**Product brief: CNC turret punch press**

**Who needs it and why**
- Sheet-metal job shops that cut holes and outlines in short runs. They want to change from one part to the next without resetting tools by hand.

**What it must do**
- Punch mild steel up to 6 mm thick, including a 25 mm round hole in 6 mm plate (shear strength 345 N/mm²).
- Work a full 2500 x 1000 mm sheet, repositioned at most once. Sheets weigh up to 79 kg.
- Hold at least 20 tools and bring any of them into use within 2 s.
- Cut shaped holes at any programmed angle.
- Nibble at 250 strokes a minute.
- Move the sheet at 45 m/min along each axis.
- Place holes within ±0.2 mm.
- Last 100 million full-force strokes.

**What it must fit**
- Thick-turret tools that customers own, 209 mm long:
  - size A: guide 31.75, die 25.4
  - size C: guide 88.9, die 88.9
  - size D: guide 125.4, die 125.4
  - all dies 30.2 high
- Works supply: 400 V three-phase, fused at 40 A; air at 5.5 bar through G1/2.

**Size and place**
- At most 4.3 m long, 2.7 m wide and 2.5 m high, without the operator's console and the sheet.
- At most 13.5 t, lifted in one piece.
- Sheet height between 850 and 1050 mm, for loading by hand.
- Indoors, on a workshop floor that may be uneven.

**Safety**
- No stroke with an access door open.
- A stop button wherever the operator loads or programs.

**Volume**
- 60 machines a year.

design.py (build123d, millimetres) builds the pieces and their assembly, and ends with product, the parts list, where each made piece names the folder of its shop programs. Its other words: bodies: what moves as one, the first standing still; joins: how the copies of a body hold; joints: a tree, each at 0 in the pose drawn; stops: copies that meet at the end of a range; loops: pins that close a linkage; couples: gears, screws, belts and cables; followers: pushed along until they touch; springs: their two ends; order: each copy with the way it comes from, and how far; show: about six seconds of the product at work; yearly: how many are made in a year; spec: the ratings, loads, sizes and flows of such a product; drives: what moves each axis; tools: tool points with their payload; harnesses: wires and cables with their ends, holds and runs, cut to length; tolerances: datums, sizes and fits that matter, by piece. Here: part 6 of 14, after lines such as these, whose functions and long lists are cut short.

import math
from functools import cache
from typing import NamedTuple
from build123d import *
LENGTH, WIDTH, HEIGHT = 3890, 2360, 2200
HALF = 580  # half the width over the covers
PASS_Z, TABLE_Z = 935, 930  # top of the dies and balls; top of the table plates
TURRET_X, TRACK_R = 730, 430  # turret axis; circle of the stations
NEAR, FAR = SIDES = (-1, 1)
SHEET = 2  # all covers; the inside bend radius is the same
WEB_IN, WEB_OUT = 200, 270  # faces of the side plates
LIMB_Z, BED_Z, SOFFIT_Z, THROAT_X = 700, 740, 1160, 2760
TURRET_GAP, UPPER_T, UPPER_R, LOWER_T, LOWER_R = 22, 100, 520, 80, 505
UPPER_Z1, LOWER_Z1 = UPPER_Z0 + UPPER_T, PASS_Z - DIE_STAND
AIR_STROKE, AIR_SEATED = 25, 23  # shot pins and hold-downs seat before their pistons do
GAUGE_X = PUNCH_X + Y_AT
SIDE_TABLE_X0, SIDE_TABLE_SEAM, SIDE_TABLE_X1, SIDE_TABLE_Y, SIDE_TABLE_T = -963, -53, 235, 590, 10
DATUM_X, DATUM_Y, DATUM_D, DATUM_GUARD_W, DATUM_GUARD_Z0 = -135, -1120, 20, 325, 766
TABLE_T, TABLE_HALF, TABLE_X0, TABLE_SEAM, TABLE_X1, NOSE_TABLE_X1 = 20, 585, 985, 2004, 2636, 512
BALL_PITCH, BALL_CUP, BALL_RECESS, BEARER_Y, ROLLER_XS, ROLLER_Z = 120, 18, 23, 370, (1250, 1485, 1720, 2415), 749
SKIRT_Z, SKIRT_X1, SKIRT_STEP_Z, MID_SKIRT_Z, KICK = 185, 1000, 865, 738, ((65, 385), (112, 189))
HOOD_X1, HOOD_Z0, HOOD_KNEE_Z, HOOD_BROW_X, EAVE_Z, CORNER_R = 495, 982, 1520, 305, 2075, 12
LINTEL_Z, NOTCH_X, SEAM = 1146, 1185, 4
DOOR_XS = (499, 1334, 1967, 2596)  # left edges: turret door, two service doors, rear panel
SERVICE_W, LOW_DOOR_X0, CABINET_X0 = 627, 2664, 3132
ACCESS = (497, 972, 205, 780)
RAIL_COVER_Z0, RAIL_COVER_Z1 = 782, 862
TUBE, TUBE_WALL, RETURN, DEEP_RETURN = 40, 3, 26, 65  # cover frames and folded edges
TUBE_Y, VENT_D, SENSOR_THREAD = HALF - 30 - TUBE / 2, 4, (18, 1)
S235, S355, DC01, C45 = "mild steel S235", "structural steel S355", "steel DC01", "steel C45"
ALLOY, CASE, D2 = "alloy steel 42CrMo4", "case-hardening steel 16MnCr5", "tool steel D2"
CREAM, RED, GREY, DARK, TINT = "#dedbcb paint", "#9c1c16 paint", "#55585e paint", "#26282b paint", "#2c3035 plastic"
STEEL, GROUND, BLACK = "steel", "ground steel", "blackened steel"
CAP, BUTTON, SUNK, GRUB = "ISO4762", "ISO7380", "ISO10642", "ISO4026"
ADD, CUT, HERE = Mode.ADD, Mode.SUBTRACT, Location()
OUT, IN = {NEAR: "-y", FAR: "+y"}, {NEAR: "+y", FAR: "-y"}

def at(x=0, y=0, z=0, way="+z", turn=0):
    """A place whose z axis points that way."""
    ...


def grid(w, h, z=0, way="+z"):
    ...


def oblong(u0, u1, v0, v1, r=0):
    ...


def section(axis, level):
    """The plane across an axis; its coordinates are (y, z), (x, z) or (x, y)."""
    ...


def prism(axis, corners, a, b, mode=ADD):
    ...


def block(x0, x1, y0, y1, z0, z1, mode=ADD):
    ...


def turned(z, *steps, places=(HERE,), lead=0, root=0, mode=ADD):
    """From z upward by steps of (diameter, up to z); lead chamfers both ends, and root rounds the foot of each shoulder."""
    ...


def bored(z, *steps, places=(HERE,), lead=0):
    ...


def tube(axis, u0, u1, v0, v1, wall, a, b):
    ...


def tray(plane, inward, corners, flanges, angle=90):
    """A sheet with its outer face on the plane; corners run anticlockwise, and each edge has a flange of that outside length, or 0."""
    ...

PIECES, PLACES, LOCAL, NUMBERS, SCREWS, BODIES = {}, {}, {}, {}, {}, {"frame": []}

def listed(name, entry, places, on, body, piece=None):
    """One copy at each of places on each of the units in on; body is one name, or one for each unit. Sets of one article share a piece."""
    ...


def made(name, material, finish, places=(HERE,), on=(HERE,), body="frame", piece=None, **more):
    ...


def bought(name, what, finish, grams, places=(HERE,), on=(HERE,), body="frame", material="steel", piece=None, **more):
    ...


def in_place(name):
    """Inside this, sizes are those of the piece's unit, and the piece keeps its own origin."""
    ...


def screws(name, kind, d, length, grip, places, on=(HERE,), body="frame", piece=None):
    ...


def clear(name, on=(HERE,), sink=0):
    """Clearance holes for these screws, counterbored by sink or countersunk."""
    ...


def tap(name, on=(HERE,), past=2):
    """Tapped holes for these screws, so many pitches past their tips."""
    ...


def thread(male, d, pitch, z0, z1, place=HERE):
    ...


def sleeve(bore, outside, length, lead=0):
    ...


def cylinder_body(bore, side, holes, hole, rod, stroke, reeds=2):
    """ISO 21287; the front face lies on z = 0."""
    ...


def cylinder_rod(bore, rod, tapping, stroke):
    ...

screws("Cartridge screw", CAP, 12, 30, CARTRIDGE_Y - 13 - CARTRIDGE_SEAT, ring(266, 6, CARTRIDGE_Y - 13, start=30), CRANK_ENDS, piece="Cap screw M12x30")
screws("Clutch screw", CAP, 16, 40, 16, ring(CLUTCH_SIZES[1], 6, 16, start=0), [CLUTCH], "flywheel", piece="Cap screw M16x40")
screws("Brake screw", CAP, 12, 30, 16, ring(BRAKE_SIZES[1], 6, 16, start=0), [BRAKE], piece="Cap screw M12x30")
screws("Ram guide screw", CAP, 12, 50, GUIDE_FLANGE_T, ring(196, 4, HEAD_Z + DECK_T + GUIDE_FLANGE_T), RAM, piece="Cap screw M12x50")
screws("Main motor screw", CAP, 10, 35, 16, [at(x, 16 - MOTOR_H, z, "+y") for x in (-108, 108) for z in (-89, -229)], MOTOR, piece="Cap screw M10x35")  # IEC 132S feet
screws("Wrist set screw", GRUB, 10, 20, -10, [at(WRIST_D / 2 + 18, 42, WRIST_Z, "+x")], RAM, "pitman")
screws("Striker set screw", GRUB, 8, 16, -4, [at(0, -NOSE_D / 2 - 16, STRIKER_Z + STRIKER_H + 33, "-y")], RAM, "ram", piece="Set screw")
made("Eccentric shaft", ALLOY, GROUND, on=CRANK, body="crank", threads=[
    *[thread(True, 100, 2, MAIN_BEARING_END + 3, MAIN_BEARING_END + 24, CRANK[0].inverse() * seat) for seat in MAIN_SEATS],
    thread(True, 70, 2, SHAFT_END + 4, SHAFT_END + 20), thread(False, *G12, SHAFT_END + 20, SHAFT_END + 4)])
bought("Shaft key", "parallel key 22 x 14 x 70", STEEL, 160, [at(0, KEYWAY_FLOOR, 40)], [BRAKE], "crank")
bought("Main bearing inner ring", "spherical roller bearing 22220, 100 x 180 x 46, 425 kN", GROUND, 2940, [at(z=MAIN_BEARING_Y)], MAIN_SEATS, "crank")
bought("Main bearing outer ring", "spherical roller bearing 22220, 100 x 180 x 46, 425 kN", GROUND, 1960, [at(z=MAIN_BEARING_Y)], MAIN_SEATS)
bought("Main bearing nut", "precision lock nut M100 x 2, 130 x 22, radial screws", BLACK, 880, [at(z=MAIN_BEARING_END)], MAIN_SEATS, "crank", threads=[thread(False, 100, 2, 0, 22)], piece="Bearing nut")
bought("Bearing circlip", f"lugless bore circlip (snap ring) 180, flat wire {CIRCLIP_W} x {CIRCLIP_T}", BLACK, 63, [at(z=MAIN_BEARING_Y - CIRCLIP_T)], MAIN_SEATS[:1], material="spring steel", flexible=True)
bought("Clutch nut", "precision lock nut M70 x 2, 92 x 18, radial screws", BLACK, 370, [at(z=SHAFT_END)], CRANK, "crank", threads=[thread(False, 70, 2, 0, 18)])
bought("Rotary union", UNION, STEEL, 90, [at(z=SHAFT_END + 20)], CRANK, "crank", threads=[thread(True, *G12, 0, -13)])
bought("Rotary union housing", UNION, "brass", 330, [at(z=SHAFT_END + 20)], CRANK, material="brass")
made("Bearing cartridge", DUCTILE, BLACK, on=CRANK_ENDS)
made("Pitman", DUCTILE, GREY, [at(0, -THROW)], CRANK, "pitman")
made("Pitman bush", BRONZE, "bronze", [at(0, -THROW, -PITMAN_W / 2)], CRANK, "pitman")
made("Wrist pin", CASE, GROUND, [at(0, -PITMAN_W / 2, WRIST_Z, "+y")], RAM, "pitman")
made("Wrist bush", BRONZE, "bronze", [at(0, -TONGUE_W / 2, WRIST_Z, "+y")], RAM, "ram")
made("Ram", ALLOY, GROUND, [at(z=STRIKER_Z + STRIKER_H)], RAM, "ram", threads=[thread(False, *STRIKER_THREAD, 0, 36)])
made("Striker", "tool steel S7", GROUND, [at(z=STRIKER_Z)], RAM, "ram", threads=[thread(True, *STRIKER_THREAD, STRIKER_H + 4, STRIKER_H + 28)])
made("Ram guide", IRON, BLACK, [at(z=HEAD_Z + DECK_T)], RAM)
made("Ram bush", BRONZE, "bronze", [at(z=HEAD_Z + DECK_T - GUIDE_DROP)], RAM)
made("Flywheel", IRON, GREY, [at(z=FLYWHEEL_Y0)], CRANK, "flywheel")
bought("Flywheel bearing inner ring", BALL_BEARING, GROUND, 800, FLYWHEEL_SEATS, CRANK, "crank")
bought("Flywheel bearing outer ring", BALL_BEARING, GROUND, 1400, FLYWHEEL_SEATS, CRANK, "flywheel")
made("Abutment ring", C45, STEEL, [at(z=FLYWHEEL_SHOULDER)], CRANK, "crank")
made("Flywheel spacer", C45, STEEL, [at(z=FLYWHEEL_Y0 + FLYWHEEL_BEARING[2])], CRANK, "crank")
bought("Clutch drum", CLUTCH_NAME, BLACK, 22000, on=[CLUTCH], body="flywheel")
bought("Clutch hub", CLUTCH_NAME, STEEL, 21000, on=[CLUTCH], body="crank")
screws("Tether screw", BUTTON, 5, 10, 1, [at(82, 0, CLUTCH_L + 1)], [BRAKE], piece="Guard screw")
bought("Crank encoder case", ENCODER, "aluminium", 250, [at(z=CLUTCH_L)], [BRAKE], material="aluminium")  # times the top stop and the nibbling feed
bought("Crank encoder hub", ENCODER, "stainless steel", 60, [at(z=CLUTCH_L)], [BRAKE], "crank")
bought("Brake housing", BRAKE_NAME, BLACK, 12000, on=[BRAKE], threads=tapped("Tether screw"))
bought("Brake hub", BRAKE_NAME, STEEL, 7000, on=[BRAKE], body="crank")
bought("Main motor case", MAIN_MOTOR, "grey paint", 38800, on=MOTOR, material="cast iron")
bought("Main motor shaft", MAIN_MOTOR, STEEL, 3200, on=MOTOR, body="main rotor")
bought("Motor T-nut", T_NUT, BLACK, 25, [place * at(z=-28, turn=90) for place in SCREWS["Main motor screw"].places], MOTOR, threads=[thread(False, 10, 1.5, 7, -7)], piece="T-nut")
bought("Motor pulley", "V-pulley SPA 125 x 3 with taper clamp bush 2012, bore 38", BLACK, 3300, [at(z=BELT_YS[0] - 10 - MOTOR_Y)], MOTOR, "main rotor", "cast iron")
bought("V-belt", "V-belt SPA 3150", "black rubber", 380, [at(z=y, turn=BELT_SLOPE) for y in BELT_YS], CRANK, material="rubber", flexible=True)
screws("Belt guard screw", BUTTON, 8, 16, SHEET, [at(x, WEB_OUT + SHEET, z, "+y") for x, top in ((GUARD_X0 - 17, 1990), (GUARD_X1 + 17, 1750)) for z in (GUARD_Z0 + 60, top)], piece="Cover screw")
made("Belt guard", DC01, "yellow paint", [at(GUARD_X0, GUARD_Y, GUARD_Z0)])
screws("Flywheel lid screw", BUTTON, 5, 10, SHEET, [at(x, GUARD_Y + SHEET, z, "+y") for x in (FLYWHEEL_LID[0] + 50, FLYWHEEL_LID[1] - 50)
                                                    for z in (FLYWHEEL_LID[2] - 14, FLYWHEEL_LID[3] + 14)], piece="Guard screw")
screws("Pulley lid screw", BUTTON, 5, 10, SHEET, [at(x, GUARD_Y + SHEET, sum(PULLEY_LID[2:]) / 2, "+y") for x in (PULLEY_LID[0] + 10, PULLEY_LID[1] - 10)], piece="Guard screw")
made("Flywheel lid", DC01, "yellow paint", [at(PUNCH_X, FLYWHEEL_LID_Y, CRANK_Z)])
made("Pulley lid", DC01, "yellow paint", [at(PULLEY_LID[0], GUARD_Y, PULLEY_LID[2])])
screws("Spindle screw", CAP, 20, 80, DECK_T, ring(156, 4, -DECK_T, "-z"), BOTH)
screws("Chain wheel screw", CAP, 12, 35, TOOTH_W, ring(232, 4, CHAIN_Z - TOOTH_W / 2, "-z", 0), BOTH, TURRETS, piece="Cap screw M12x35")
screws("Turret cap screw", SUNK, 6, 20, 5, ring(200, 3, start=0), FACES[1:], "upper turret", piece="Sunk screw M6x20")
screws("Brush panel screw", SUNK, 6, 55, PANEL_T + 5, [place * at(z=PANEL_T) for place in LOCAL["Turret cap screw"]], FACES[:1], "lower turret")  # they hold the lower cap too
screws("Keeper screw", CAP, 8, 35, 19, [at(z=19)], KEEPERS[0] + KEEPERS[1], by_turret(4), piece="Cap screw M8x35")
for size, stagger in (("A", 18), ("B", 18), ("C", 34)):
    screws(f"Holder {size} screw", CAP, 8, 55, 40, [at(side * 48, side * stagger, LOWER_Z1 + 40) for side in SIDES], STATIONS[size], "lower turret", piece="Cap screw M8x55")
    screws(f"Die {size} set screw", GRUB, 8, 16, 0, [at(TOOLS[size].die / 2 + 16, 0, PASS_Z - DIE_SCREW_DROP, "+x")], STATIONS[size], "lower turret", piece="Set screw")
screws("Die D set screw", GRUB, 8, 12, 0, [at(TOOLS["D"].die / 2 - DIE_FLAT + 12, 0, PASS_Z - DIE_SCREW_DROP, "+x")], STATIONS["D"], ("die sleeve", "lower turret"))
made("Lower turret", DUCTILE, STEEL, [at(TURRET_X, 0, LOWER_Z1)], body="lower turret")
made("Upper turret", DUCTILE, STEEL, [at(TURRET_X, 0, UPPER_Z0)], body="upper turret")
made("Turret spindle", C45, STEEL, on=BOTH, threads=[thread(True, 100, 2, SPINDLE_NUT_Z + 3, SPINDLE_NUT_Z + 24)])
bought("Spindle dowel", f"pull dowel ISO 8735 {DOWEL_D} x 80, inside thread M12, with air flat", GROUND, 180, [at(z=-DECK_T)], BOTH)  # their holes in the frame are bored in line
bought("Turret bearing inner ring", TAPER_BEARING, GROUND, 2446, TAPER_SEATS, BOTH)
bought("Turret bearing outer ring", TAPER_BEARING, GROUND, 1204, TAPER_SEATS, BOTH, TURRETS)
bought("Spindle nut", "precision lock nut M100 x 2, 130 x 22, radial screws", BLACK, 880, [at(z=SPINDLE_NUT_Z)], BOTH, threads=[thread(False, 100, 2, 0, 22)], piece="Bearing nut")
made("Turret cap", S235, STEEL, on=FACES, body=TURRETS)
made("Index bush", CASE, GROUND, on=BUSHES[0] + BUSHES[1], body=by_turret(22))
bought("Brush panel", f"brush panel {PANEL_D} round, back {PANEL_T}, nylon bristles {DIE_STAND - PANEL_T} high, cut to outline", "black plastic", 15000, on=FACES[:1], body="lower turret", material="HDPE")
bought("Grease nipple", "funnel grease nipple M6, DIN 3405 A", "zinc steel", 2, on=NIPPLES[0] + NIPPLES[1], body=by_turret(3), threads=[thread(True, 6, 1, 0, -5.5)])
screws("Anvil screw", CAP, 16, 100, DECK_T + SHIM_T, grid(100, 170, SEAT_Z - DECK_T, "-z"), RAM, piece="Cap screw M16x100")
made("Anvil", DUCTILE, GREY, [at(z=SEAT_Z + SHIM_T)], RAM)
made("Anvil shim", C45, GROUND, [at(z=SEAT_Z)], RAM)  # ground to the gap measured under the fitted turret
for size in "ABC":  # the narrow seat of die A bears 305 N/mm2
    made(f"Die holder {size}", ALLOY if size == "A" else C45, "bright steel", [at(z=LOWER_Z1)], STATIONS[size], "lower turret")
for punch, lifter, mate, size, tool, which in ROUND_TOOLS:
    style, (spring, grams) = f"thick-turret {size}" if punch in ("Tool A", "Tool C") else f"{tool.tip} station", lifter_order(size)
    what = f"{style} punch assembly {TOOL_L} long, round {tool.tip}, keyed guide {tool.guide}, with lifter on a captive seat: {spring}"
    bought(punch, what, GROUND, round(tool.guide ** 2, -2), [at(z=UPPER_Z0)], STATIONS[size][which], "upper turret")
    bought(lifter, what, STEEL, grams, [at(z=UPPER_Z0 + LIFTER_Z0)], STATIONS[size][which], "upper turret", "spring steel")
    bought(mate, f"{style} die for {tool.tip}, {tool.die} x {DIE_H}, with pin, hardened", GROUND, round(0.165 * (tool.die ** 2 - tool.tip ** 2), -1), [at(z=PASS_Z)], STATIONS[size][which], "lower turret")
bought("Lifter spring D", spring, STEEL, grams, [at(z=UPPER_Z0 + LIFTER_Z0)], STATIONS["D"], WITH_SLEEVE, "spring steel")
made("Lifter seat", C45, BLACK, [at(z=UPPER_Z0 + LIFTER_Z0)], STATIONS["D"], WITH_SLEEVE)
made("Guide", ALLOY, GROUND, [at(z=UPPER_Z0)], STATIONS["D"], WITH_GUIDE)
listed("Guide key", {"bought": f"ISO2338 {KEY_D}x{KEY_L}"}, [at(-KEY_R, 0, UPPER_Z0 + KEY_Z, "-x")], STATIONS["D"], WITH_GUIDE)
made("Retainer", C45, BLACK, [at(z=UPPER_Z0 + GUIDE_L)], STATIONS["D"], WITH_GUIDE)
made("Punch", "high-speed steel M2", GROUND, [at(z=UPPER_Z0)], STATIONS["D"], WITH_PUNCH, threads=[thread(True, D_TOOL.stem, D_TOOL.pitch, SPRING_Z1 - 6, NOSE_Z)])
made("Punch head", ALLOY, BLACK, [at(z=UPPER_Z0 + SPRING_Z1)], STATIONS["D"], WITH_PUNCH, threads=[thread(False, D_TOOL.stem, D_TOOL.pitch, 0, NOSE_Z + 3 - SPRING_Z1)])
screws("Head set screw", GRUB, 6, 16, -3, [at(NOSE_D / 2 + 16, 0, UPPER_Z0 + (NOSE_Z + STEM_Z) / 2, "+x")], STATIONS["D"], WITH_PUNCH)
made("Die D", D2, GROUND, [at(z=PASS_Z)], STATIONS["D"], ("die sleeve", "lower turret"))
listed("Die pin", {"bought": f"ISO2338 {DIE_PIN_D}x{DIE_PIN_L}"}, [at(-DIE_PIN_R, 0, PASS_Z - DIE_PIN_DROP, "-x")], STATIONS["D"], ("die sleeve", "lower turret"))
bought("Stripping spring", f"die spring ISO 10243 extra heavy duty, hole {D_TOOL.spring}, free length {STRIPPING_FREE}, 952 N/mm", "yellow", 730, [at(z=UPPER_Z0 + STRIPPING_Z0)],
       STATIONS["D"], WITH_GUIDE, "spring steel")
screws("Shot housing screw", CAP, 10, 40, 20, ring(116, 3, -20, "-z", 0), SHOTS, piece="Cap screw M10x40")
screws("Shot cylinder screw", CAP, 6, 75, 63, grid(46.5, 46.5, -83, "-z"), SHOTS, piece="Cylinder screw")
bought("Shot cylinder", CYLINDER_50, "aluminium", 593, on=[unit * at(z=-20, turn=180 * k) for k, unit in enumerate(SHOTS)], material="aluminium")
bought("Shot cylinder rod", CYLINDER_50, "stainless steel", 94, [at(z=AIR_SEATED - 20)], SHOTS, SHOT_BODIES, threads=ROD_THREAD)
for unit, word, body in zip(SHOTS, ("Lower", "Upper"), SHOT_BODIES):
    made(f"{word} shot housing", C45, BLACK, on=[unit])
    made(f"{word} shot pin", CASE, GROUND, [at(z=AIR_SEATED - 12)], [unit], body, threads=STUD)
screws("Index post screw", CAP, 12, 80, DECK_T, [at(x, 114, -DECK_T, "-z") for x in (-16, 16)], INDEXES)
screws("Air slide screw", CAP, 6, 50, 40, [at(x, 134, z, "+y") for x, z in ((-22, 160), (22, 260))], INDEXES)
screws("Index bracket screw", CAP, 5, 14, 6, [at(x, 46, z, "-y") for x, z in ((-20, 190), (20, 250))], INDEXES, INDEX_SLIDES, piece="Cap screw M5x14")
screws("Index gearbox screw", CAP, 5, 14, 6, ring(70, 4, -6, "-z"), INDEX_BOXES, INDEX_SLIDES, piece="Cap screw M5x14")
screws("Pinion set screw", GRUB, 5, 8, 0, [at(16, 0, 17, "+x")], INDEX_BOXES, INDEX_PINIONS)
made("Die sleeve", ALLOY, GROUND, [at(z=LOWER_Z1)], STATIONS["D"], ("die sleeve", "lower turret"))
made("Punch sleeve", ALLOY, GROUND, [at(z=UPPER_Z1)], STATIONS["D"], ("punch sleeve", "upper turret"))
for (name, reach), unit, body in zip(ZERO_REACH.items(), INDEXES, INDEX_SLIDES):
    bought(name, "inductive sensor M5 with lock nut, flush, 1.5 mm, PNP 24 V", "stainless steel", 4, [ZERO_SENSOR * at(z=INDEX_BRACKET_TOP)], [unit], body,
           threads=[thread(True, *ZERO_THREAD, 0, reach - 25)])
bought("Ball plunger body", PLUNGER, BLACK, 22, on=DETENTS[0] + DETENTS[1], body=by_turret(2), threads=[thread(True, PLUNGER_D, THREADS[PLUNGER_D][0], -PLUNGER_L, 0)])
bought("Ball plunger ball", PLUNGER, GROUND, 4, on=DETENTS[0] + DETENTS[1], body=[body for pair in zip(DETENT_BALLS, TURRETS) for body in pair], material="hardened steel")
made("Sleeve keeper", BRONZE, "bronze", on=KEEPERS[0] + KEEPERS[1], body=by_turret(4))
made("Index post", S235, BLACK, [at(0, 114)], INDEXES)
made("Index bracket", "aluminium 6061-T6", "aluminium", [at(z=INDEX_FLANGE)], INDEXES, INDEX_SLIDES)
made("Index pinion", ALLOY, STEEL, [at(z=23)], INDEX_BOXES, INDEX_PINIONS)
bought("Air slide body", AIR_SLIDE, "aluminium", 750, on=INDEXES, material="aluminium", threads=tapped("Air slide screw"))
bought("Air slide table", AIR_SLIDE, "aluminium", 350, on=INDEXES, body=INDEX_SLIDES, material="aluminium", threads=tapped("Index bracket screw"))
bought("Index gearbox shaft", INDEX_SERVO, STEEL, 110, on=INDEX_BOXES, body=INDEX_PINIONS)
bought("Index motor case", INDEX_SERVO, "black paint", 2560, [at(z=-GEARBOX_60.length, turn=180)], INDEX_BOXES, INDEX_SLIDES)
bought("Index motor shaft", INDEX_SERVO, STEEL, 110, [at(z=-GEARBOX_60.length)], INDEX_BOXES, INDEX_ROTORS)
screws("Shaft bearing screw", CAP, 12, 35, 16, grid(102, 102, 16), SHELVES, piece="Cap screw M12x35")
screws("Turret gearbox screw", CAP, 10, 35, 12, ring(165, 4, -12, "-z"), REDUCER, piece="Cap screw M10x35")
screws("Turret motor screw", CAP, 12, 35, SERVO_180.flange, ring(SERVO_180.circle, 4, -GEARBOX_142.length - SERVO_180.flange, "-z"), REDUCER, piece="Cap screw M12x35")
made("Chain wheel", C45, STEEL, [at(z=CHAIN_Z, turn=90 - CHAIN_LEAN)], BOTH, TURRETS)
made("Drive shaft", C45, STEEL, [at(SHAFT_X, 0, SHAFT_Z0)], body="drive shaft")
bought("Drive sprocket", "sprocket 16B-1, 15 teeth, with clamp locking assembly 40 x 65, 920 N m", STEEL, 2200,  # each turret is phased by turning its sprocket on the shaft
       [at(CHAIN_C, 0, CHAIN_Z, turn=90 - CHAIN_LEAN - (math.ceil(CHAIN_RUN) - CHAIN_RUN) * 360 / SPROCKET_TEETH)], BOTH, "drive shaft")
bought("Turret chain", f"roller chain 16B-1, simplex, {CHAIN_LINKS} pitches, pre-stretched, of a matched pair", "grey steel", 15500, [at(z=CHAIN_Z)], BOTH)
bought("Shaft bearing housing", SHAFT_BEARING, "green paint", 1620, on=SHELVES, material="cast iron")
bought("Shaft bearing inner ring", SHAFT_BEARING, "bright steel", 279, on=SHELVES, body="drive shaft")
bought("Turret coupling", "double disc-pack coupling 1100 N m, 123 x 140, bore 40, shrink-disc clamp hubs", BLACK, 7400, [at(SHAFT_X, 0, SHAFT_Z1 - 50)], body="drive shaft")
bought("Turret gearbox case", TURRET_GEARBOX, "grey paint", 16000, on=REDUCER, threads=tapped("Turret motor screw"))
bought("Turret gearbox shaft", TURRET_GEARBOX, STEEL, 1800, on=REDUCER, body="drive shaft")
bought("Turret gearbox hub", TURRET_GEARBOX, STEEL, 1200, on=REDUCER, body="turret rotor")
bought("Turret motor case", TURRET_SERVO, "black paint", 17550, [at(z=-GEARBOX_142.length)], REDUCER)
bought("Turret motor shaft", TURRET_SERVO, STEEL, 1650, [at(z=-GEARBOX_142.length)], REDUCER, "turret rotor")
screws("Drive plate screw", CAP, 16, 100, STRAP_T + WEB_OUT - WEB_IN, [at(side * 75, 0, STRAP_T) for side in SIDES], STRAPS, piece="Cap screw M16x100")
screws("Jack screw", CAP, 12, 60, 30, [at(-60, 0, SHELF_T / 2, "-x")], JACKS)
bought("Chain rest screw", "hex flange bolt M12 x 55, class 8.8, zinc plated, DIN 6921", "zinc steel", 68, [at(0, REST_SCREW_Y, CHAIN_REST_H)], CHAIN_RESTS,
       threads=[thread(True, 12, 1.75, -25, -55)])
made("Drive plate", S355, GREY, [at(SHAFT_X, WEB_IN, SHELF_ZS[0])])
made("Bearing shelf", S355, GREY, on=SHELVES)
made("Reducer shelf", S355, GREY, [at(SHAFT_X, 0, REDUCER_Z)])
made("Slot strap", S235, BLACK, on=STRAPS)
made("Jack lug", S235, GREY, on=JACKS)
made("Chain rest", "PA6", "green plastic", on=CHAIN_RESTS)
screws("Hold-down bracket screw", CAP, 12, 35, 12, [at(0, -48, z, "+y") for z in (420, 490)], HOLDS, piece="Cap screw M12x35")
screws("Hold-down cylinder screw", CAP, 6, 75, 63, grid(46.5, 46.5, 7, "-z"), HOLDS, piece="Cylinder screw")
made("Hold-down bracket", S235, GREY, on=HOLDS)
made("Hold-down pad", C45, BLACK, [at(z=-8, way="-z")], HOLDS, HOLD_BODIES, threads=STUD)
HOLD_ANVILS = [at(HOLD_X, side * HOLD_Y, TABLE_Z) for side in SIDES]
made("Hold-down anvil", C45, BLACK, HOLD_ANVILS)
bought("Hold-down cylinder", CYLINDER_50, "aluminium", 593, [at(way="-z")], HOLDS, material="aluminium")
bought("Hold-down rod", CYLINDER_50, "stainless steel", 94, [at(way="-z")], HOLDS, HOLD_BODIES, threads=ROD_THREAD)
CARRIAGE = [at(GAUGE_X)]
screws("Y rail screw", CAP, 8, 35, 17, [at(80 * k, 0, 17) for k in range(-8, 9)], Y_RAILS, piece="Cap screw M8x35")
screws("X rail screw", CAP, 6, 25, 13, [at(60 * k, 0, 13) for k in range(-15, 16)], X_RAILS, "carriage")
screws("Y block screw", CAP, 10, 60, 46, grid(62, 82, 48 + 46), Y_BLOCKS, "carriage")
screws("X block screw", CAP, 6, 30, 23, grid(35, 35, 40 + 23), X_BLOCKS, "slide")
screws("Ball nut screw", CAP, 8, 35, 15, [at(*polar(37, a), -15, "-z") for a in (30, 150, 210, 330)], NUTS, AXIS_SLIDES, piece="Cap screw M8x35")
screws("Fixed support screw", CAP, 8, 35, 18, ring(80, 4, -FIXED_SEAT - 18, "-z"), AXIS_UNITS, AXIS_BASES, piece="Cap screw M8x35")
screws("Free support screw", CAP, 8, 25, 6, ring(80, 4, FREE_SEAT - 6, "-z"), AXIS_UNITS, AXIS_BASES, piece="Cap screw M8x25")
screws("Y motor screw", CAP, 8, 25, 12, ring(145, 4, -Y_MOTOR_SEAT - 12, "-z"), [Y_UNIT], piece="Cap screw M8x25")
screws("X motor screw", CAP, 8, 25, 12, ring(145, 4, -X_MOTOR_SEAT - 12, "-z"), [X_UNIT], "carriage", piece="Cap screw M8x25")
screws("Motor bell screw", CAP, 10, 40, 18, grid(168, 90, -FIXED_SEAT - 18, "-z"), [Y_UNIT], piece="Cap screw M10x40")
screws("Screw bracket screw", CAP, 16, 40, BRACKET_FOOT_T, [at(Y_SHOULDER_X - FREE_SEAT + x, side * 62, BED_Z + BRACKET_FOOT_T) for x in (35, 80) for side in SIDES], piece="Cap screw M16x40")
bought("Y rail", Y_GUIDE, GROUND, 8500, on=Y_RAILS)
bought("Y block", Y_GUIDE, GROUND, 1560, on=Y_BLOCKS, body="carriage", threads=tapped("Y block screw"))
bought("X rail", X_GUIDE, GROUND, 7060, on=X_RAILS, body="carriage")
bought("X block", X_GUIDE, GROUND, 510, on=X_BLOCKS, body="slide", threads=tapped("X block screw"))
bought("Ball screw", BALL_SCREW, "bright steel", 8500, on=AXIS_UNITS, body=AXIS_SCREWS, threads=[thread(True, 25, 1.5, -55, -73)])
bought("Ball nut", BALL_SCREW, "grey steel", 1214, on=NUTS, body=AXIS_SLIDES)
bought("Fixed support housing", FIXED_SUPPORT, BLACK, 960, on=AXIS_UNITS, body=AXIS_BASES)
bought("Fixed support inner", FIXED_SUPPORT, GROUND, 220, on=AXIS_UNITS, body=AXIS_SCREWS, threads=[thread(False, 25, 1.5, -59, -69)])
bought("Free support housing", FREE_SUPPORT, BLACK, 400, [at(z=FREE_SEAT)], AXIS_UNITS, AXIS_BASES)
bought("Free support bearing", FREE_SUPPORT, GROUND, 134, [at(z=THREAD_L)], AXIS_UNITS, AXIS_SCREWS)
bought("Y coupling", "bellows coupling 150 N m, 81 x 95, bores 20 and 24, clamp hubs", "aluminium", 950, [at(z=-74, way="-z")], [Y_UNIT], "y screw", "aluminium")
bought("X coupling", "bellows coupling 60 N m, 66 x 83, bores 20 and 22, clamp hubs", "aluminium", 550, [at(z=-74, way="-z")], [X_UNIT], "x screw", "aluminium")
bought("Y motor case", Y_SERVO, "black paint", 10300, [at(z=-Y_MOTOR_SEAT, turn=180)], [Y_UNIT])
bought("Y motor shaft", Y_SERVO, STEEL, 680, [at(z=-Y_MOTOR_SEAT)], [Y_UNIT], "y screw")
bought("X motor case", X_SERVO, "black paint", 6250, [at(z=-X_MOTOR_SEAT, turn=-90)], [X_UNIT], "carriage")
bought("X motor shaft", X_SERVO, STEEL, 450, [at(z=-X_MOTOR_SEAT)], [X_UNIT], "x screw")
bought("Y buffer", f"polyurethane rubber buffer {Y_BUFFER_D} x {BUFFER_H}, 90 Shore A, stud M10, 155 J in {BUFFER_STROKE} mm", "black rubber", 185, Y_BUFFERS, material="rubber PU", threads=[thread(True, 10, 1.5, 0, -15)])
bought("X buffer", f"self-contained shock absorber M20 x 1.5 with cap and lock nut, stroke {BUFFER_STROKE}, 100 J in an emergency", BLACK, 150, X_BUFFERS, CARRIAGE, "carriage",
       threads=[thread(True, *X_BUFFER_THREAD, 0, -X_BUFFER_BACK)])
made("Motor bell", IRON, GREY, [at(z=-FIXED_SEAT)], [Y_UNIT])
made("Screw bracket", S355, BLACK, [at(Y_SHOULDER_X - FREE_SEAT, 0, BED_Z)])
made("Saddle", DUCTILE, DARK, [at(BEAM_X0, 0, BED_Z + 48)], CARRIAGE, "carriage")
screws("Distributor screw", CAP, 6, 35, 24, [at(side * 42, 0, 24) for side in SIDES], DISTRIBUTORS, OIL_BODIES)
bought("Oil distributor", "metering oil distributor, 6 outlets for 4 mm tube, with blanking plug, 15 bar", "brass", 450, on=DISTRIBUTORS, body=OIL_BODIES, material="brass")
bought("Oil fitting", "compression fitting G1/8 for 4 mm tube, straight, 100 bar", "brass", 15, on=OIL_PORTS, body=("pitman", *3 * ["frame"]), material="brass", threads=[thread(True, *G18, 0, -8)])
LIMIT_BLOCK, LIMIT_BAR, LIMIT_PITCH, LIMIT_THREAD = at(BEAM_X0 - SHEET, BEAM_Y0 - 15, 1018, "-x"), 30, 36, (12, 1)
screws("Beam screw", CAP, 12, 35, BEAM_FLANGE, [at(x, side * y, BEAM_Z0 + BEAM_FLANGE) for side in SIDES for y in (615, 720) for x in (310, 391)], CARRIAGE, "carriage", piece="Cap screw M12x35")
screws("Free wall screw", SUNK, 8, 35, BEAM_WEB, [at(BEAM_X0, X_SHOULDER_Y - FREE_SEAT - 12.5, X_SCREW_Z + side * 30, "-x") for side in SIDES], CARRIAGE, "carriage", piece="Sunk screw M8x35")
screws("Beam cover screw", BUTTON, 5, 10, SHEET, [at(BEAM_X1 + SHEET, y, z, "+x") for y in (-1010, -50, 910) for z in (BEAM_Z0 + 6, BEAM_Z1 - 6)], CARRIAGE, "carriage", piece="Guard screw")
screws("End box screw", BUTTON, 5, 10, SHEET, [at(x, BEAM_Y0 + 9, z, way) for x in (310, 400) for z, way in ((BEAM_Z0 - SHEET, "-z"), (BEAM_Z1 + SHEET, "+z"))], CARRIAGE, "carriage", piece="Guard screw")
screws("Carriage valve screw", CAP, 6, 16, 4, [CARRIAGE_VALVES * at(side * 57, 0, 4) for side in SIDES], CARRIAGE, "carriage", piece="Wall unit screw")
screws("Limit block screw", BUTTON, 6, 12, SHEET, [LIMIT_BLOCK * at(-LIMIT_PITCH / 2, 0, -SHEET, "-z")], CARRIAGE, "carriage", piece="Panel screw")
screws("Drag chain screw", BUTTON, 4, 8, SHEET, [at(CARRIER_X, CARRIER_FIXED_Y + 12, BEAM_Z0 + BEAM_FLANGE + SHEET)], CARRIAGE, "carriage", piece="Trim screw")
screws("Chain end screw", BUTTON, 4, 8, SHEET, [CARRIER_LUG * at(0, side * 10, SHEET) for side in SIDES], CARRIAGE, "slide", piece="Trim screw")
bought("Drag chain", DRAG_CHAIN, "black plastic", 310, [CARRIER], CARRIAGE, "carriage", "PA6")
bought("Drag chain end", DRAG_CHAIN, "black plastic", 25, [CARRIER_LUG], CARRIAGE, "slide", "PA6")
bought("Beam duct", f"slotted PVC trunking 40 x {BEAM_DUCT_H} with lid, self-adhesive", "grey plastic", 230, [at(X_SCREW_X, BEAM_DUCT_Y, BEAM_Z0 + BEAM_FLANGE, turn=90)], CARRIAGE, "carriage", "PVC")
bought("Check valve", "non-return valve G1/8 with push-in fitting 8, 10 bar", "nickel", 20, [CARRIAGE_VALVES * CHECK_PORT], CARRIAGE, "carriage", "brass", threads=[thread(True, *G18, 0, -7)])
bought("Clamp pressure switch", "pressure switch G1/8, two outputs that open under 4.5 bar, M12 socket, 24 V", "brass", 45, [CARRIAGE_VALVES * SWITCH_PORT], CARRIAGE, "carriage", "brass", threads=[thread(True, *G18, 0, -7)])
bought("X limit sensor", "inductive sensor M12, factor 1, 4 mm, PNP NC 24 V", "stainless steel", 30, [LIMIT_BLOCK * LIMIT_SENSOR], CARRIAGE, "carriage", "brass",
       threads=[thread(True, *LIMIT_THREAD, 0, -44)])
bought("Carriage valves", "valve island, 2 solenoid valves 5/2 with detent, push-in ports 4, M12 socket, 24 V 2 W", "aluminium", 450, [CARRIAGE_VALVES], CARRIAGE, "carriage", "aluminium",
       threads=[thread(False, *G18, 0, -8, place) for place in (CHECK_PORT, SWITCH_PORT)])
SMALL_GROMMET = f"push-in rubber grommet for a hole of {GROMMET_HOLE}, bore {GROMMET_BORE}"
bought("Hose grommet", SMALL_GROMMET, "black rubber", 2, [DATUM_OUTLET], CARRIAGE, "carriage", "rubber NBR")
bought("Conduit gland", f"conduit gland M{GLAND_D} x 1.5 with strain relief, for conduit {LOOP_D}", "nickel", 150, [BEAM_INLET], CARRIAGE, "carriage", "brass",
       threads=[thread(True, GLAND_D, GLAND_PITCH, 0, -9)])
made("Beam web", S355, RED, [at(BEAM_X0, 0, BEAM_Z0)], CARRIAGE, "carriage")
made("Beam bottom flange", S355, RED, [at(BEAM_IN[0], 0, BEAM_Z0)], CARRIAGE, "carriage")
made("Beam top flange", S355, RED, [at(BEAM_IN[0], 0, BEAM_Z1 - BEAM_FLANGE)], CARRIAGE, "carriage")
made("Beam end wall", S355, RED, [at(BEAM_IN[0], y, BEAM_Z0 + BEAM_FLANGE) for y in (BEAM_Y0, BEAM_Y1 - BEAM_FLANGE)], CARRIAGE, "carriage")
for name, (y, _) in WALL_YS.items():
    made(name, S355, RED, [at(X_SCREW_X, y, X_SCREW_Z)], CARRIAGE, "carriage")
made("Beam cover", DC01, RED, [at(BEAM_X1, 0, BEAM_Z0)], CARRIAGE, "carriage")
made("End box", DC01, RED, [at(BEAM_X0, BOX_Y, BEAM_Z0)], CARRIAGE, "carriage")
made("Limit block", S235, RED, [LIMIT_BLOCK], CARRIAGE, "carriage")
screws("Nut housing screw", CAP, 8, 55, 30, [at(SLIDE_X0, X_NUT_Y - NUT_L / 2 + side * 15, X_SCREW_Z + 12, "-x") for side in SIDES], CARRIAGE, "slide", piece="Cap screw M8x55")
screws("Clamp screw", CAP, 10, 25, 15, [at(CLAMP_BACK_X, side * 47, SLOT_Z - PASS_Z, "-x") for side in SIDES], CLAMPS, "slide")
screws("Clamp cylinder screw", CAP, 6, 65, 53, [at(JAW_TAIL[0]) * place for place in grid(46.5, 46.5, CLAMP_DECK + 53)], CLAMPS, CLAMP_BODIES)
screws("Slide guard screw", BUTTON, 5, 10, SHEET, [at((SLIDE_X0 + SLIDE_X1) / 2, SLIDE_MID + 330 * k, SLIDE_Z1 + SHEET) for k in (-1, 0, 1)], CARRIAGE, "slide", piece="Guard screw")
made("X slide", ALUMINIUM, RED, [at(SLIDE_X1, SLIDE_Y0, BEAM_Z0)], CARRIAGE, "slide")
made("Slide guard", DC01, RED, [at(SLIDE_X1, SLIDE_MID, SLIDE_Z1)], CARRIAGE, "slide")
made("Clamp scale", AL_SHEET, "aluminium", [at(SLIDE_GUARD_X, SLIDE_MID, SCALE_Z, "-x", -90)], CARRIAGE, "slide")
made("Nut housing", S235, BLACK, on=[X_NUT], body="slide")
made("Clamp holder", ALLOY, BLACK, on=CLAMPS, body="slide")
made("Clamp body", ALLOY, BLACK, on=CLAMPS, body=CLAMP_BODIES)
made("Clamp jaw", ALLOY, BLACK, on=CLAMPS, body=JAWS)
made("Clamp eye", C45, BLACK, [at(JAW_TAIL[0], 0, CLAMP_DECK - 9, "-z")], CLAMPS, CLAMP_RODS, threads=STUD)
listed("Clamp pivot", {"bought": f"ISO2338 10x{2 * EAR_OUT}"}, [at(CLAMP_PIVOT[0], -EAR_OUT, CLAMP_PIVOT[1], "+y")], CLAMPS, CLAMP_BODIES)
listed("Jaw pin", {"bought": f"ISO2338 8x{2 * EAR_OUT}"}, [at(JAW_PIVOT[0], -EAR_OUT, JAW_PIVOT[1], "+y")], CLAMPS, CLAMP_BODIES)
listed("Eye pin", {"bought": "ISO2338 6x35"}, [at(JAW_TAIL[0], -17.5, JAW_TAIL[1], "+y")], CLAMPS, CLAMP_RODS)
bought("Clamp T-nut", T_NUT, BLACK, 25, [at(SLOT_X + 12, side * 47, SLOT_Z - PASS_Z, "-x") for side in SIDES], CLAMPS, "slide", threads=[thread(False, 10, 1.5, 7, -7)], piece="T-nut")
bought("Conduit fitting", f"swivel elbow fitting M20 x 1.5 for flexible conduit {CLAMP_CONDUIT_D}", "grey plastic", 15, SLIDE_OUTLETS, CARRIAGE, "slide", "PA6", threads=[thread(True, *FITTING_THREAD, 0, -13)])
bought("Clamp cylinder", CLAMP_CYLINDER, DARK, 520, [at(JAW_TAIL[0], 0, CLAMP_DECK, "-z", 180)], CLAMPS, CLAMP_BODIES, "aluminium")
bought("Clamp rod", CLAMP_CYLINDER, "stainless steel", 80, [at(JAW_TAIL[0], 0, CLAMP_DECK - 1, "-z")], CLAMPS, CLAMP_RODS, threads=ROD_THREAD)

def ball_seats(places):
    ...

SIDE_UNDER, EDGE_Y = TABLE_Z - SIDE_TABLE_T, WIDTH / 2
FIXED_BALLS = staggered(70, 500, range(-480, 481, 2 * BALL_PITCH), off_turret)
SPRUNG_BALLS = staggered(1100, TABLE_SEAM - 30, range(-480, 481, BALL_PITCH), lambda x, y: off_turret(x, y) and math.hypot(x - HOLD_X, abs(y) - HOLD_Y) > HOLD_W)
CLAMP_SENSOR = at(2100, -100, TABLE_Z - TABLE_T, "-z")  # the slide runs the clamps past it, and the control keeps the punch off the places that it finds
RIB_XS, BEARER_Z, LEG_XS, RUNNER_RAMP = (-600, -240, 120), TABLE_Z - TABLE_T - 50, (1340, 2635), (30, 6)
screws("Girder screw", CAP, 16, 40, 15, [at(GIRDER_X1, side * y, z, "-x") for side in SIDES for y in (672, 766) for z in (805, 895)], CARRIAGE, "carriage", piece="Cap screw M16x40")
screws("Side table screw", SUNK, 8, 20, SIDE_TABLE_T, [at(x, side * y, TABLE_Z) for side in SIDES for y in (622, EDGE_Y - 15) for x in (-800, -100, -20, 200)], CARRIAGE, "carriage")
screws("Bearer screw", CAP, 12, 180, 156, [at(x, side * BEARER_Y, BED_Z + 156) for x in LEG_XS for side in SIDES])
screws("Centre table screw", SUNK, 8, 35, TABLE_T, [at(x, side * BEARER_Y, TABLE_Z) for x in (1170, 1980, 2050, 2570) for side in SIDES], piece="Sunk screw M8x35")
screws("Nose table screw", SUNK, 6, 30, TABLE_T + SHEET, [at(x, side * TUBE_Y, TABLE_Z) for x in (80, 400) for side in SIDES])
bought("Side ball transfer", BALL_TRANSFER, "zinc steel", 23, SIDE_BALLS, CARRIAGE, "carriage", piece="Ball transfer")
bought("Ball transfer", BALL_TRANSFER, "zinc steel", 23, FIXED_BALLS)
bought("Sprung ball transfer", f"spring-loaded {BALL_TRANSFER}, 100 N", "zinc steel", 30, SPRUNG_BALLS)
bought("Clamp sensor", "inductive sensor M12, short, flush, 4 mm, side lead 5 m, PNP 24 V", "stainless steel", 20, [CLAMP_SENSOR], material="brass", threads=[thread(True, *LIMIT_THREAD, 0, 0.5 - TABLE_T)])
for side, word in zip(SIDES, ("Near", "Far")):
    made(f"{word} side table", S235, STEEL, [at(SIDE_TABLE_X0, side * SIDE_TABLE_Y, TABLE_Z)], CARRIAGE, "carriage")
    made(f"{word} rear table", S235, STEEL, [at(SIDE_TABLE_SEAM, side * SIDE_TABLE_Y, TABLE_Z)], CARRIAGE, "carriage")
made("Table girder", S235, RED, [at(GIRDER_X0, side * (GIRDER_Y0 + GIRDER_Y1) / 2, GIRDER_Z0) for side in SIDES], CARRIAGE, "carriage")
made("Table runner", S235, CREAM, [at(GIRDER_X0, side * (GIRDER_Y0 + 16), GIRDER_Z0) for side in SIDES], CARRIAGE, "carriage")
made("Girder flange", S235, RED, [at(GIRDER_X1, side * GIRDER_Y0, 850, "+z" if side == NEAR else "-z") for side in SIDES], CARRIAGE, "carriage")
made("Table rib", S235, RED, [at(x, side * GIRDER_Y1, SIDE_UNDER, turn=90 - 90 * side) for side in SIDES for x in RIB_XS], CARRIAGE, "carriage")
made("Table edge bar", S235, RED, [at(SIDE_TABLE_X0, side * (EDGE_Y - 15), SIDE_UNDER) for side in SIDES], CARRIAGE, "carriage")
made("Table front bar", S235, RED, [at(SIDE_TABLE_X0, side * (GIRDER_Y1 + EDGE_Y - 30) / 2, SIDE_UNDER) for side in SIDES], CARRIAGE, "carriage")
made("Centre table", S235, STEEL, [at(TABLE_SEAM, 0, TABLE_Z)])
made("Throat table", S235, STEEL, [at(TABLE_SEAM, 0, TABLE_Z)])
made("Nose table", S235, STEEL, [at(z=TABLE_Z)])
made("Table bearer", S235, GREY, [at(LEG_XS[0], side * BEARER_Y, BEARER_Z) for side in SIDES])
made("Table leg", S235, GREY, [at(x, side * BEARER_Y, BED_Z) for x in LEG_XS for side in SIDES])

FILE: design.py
def fixed_table(name, x0, x1, half, screw_name):
    with BuildPart() as p, in_place(name):
        prism("z", oblong(x0, x1, -half, half, 4), TABLE_Z - TABLE_T, TABLE_Z)
        bored(LOWER_Z1, (2 * UPPER_R + 2, PASS_Z), places=[at(TURRET_X)])
        ball_seats(FIXED_BALLS + SPRUNG_BALLS + [place * at(z=-1.5) for place in HOLD_ANVILS])
        bored(-TABLE_T, (LIMIT_THREAD[0], 0), places=[CLAMP_SENSOR])
        clear(screw_name)
    return p.part


def make_centre_table():
    return fixed_table("Centre table", TABLE_X0, TABLE_SEAM - 1, TABLE_HALF, "Centre table screw")


def make_throat_table():
    return fixed_table("Throat table", TABLE_SEAM + 1, TABLE_X1, TABLE_HALF, "Centre table screw")


def make_nose_table():
    return fixed_table("Nose table", 10, NOSE_TABLE_X1, HALF - 6, "Nose table screw")


def make_table_bearer():
    with BuildPart() as p, in_place("Table bearer"):
        block(1140, LEG_XS[1] + 20, -BEARER_Y - 20, 20 - BEARER_Y, BEARER_Z, TABLE_Z - TABLE_T)
        clear("Bearer screw", sink=20)
        tap("Centre table screw")
    return p.part


def make_table_leg():
    return sleeve(14, 40, BEARER_Z - BED_Z, 0.5)


# ---- Datum pin at the near table's edge, behind its red guard
DATUM = [at(GAUGE_X + DATUM_X, DATUM_Y, SIDE_UNDER - 30)]
DATUM_CYLINDER = "compact air cylinder 32 x 25, inside thread M8, push-in fittings 4, reed switch with M8 socket"
screws("Datum block screw", SUNK, 6, 20, SIDE_TABLE_T, [at(side * 30, 0, 30 + SIDE_TABLE_T) for side in SIDES], DATUM, "carriage", piece="Sunk screw M6x20")
screws("Datum cylinder screw", CAP, 4, 70, 63, grid(32.5, 32.5, -63, "-z"), DATUM, "carriage")
screws("Datum guard screw", BUTTON, 6, 12, SHEET, [at(side * x, 30 - EDGE_Y + SHEET, SIDE_UNDER - 10, "+y") for side in SIDES for x in (74, 146)], CARRIAGE, "carriage", piece="Panel screw")
made("Datum block", C45, BLACK, on=DATUM, body="carriage")
made("Datum pin", CASE, GROUND, [at(z=8)], DATUM, "datum pin", threads=[thread(True, 8, 1.25, -2, -12)])
made("Datum guard", DC01, RED, [at(0, 30 - EDGE_Y, SIDE_UNDER)], CARRIAGE, "carriage")
bought("Datum cylinder", DATUM_CYLINDER, DARK, 294, [at(turn=90)], DATUM, body="carriage", material="aluminium")
bought("Datum rod", DATUM_CYLINDER, "stainless steel", 52, on=DATUM, body="datum pin", threads=[thread(False, 8, 1.25, 8, -8)])


def make_datum_block():
    with BuildPart() as p:
        block(-40, 40, -24, 24, 0, 30)
        bored(0, (DATUM_D, 30), lead=0.5)
        tap("Datum block screw")
        tap("Datum cylinder screw")
    return p.part


def make_datum_pin():
    with BuildPart() as p:
        turned(-12, (8, -2), (6.2, 0), (DATUM_D - 0.04, 31), lead=0.8)
    return p.part


def make_datum_guard():
    with BuildPart() as p, in_place("Datum guard"):
        prism("y", oblong(-DATUM_GUARD_W / 2, DATUM_GUARD_W / 2, DATUM_GUARD_Z0, SIDE_UNDER - 1, 3), 30 - EDGE_Y, 30 - EDGE_Y + SHEET)
        prism("y", oblong(RIB_XS[-1] - 5, RIB_XS[-1] + 5, SIDE_UNDER - 25, TABLE_Z, 2), -EDGE_Y, 0, CUT)  # round the rib
        clear("Datum guard screw")
    return p.part


def make_datum_cylinder():
    return cylinder_body(32, 47, 32.5, 5.1, 12, AIR_STROKE, 1)


def make_datum_rod():
    return cylinder_rod(32, 12, 8, AIR_STROKE)


# ======== Cover frames: a welded frame of square tube on each side, bolted to the side plate
HEADER_Z, SILL_RAIL_Z, MID_RAIL_Z, FLOOR_RAIL_Z, NOSE_RAIL_Z = EAVE_Z - SHEET - TUBE, LINTEL_Z + 4, MID_SKIRT_Z - SHEET - TUBE, SKIRT_Z + SHEET, TABLE_Z - TABLE_T - SHEET - TUBE
POST_Z = FLOOR_RAIL_Z + TUBE
BAY_END, FRAME_END, THROAT_POST_X = CABINET_X0 - SEAM, LENGTH - 30, LOW_DOOR_X0 - 24
DOOR_ENDS = (DOOR_XS[1] - SEAM, DOOR_XS[1] + SERVICE_W, DOOR_XS[2] + SERVICE_W)
# The far side has two wide doors. The clutch comes out through the first; its frame unbolts, and lets belt guard and flywheel out.
FAR_DOOR_ENDS = (1540, DOOR_ENDS[2])
HINGE_POST_XS, FAR_POST_XS = [[x - 24 for x in ends] for ends in (DOOR_ENDS, FAR_DOOR_ENDS)]
HEADER_LUG, LUG_T = at(FAR_POST_XS[0] + TUBE, TUBE_Y, HEADER_Z, "-z"), 8
# name: sides, from x, to x, underside
RAILS = {"Near header": ([NEAR], HOOD_X1, BAY_END, HEADER_Z), "Far header": ([FAR], FAR_POST_XS[0] + TUBE + 2, FRAME_END, HEADER_Z),
         "Door header": ([FAR], HOOD_X1, FAR_POST_XS[0] + TUBE, HEADER_Z), "Far lintel rail": ([FAR], FAR_POST_XS[1], BAY_END, SILL_RAIL_Z),
         "Near floor rail": ([NEAR], 130, BAY_END, FLOOR_RAIL_Z), "Far floor rail": ([FAR], 130, FRAME_END, FLOOR_RAIL_Z),
         "Lintel rail": ([NEAR], HINGE_POST_XS[0], BAY_END, SILL_RAIL_Z), "Skirt rail": (SIDES, SKIRT_X1, THROAT_POST_X, MID_RAIL_Z),
         "Nose rail": (SIDES, 30, HOOD_X1 - 5, NOSE_RAIL_Z)}

# name: sides, left faces, from z, to z
POSTS = {"Hood post": (SIDES, [HOOD_X1], HOOD_Z0 + 8, HEADER_Z), "Hinge post": ([NEAR], HINGE_POST_XS, SILL_RAIL_Z + TUBE, HEADER_Z),
         "Far hinge post": ([FAR], FAR_POST_XS, SILL_RAIL_Z + TUBE, HEADER_Z),
         "Panel post": (SIDES, [BAY_END - TUBE], SILL_RAIL_Z + TUBE, HEADER_Z), "Throat post": (SIDES, [THROAT_POST_X], POST_Z, SILL_RAIL_Z),
         "Low door post": (SIDES, [BAY_END - TUBE], POST_Z, SILL_RAIL_Z), "Skirt post": (SIDES, [SKIRT_X1, 1800], POST_Z, MID_RAIL_Z),
         "Nose post": (SIDES, [130, 400], POST_Z, NOSE_RAIL_Z), "Corner post": ([FAR], [3700], POST_Z, HEADER_Z)}
# each outrigger's side, the post that it carries, which of them, and its height
OUTRIGGER_ON = [(side, *row) for side, hinges in zip(SIDES, ("Hinge post", "Far hinge post")) for row in (
    ("Hood post", 0, 1480), (hinges, -2, 1230), (hinges, -1, 1750), ("Nose post", 1, 600), ("Skirt post", 1, 600), ("Throat post", 0, 420))] + [(FAR, "Corner post", 0, 1130)]
OUTRIGGERS = [at(POSTS[name][1][k] + TUBE / 2, side * WEB_OUT, z, OUT[side], 90 + 90 * side) for side, name, k, z in OUTRIGGER_ON]
screws("Header lug screw", CAP, 6, 16, LUG_T, [HEADER_LUG * at(x, 0, LUG_T) for x in (25, 55)], piece="Wall unit screw")
made("Header lug", S235, CREAM, on=[HEADER_LUG])
screws("Outrigger screw", CAP, 12, 30, 8, [at(0, 42, 8)], OUTRIGGERS, piece="Cap screw M12x30")
made("Outrigger", S235, CREAM, [at(z=8)], OUTRIGGERS)
made("Outrigger foot", S235, CREAM, on=OUTRIGGERS)
for name, (sides, x0, _, z) in RAILS.items():
    made(name, S235, CREAM, [at(x0, 0, z)], [at(0, side * TUBE_Y) for side in sides])
for name, (sides, xs, z0, _) in POSTS.items():
    made(name, S235, CREAM, [at(x, 0, z0) for x in xs], [at(0, side * TUBE_Y) for side in sides], piece=name.removeprefix("Far ").capitalize())


def vent(x):
    """Lets the air out of a tube that is welded at both ends."""
    bored(0, (VENT_D, TUBE_WALL), places=[at(x - TUBE_WALL, 0, 30, "+x")])

def rail(name, *screw_names):
    _, x0, x1, _ = RAILS[name]
    with BuildPart() as p:
        tube("x", -TUBE / 2, TUBE / 2, 0, TUBE, TUBE_WALL, 0, x1 - x0)
        for screw_name in screw_names:
            tap(screw_name, [PLACES[name][0].inverse()])
        bored(-64, (SENSOR_THREAD[0], 0), places=[PLACES[name][0].inverse() * place for place in DOOR_SENSORS])
    return p.part


def post(name):
    _, _, z0, z1 = POSTS[name]
    with BuildPart() as p:
        tube("z", 0, TUBE, -TUBE / 2, TUBE / 2, TUBE_WALL, 0, z1 - z0)
        if name == "Hood post":
            tap("Hood screw", [PLACES[name][0].inverse()])
        else:
            vent(TUBE)
    return p.part


def make_near_header():
    return rail("Near header", "Rear panel screw")


def make_far_header():
    return rail("Far header", "Rear panel screw", "Corner panel screw", "Header lug screw")


def make_door_header():
    return rail("Door header")


def make_header_lug():
    with BuildPart() as p:
        prism("z", [(0, -14), (70, -14, 5), (70, 14, 5), (0, 14)], 0, LUG_T)
        clear("Header lug screw", [HEADER_LUG.inverse()])
    return p.part


def make_far_lintel_rail():
    return rail("Far lintel rail", "Rear panel screw")


def make_near_floor_rail():
    return rail("Near floor rail", "Nose skirt screw", "Middle skirt screw")


def make_far_floor_rail():
    return rail("Far floor rail", "Nose skirt screw", "Middle skirt screw", "Corner panel screw")


def make_lintel_rail():
    return rail("Lintel rail", "Rear panel screw")


def make_skirt_rail():
    return rail("Skirt rail", "Middle skirt screw")


def make_nose_rail():
    return rail("Nose rail", "Nose table screw")


def make_hood_post():
    return post("Hood post")


def make_hinge_post():
    return post("Hinge post")


def make_panel_post():
    return post("Panel post")


def make_throat_post():
    return post("Throat post")


def make_low_door_post():
    return post("Low door post")


def make_skirt_post():
    return post("Skirt post")


def make_nose_post():
    return post("Nose post")


def make_corner_post():
    return post("Corner post")


def make_outrigger():
    with BuildPart() as p:
        tube("z", -TUBE / 2, TUBE / 2, -TUBE / 2, TUBE / 2, TUBE_WALL, 0, TUBE_Y - TUBE / 2 - WEB_OUT - 8)
        vent(TUBE / 2)
    return p.part


def make_outrigger_foot():
    with BuildPart() as p:
        prism("z", oblong(-28, 28, -40, 64, 5), 0, 8)
        clear("Outrigger screw")
    return p.part


# ======== Fixed covers
def on_skin(x, z):
    """The two places of a cover that is turned over for the far side."""
    return [at(x, side * HALF, z, OUT[side]) for side in SIDES]


def edge_screws(xs, z0, z1, sides=SIDES):
    return [at(x, side * TUBE_Y, z, way) for side in sides for x in xs for z, way in ((z0, "-z"), (z1, "+z"))]


def side_panel(name, screw_name, x0, x1, z0, z1, side=NEAR, end=RETURN):
    """A tray whose top and bottom flanges are screwed to the rails, notched for the posts."""
    with BuildPart() as p, in_place(name):
        tray(section("y", side * HALF), side, oblong(x0, x1, z0, z1), [DEEP_RETURN, end, DEEP_RETURN, RETURN])
        for x in (THROAT_POST_X, BAY_END - TUBE):
            block(x - 2, x + TUBE + 2, side * (HALF - RETURN - 1), side * (HALF - DEEP_RETURN), z0, z1, CUT)
        clear(screw_name)
    return p.part


ACCESS_AT = on_skin((ACCESS[0] + ACCESS[1]) / 2, (ACCESS[2] + ACCESS[3]) / 2)[:1]
ACCESS_W, ACCESS_H = ACCESS[1] - ACCESS[0], ACCESS[3] - ACCESS[2]
ACCESS_HOLES = [at(i * (ACCESS_W / 2 - 12), j * (ACCESS_H / 2 - 12)) for i in (-1, 0, 1) for j in (-1, 0, 1) if i or j]
ARM_XS = (1400, 2000, 2550)
HOME_SENSOR, SKIRT_INLET = at(2535, -HALF, 830, "-y"), at(2626, -HALF, 685, "+y")  # the saddle's end passes the sensor near the back of its travel
screws("Middle skirt screw", BUTTON, 6, 12, SHEET, edge_screws((1200, 2440), SKIRT_Z, MID_SKIRT_Z), piece="Panel screw")
screws("Rear panel screw", BUTTON, 6, 12, SHEET, edge_screws((2740, 3030), LINTEL_Z + 2, EAVE_Z), piece="Panel screw")
screws("Corner panel screw", BUTTON, 6, 12, SHEET, edge_screws((3200, 3820), SKIRT_Z, EAVE_Z, [FAR]), piece="Panel screw")
screws("Nose skirt screw", BUTTON, 6, 12, SHEET, [at(x, side * TUBE_Y, SKIRT_Z, "-z") for side in SIDES for x in (200, 940)], piece="Panel screw")
screws("Kick plate screw", BUTTON, 4, 8, SHEET, [at(x, side * HALF, z, OUT[side]) for side in SIDES for x, z in ((26, 453), (105, 420))], piece="Trim screw")
screws("Access panel screw", BUTTON, 6, 12, 2 * SHEET, [hole * at(z=SHEET) for hole in ACCESS_HOLES], ACCESS_AT, piece="Panel screw")
screws("Hood screw", BUTTON, 6, 12, SHEET, [at(HOOD_X1 - SHEET, side * TUBE_Y, z, "-x") for side in SIDES for z in (1100, 2000)], piece="Panel screw")
screws("Rail arm screw", CAP, 12, 50, 30, [at(x, side * 370, BED_Z + 30) for side in SIDES for x in ARM_XS], piece="Cap screw M12x50")
screws("Rail cover screw", BUTTON, 5, 10, SHEET, [at(x, side * HALF, 800, OUT[side]) for side in SIDES for x in (1070, 2600)], piece="Guard screw")
screws("Home sensor screw", BUTTON, 4, 16, 4 + SHEET, [at(side * 11, 0, 4) for side in SIDES], [HOME_SENSOR], piece="Pane screw")
listed("Access panel nut", {"bought": "CLINCH M6"}, [hole * at(z=-SHEET, way="-z") for hole in ACCESS_HOLES], ACCESS_AT, "frame")
made("Middle skirt", DC01, CREAM, on_skin(SKIRT_X1, SKIRT_Z)[:1])
made("Far middle skirt", DC01, CREAM, on_skin(SKIRT_X1, SKIRT_Z)[1:])
made("Rear panel", DC01, CREAM, on_skin(DOOR_XS[3], (LINTEL_Z + 2 + EAVE_Z) / 2))
made("Corner panel", DC01, CREAM, on_skin(CABINET_X0, SKIRT_Z)[1:])
made("Throat filler", DC01, CREAM, on_skin(DOOR_XS[3], (960 + LINTEL_Z - 2) / 2))
made("Nose skirt", DC01, CREAM, [at(z=SKIRT_Z)])
made("Kick plate", DC01, CREAM, [at(KICK[0][0], 0, KICK[0][1])])
made("Access panel", DC01, CREAM, on=ACCESS_AT)
made("Roller rail", S235, CREAM, [at(SKIRT_X1, side * (HALF - 8), MID_SKIRT_Z) for side in SIDES])
made("Rail arm", S235, CREAM, [at(x, side * 370, BED_Z, turn=90 - 90 * side) for side in SIDES for x in ARM_XS])
made("Near rail cover", DC01, RED, [at(SKIRT_X1, -HALF, RAIL_COVER_Z1)])
made("Far rail cover", DC01, RED, [at(SKIRT_X1, HALF, RAIL_COVER_Z1)])
ROLLERS = [at(x, side * (HALF - SHEET), ROLLER_Z, OUT[side]) for side in SIDES for x in ROLLER_XS]
bought("Table roller", "stud track roller 30 x 20, stud M10, with spacer", BLACK, 140, ROLLERS, threads=[thread(True, 10, 1.5, 0, -12)])
bought("Y home sensor", "flat inductive sensor 36 x 50 x 8, 6 mm, PNP 24 V", "zinc steel", 40, on=[HOME_SENSOR], material="zinc")
bought("Skirt grommet", SMALL_GROMMET, "black rubber", 2, [at(z=SHEET, way="-z")], [SKIRT_INLET], material="rubber NBR", piece="Hose grommet")


def middle_skirt(name, side):
    return side_panel(name, "Middle skirt screw", SKIRT_X1 + 2, LOW_DOOR_X0 - SEAM, SKIRT_Z, MID_SKIRT_Z, side)
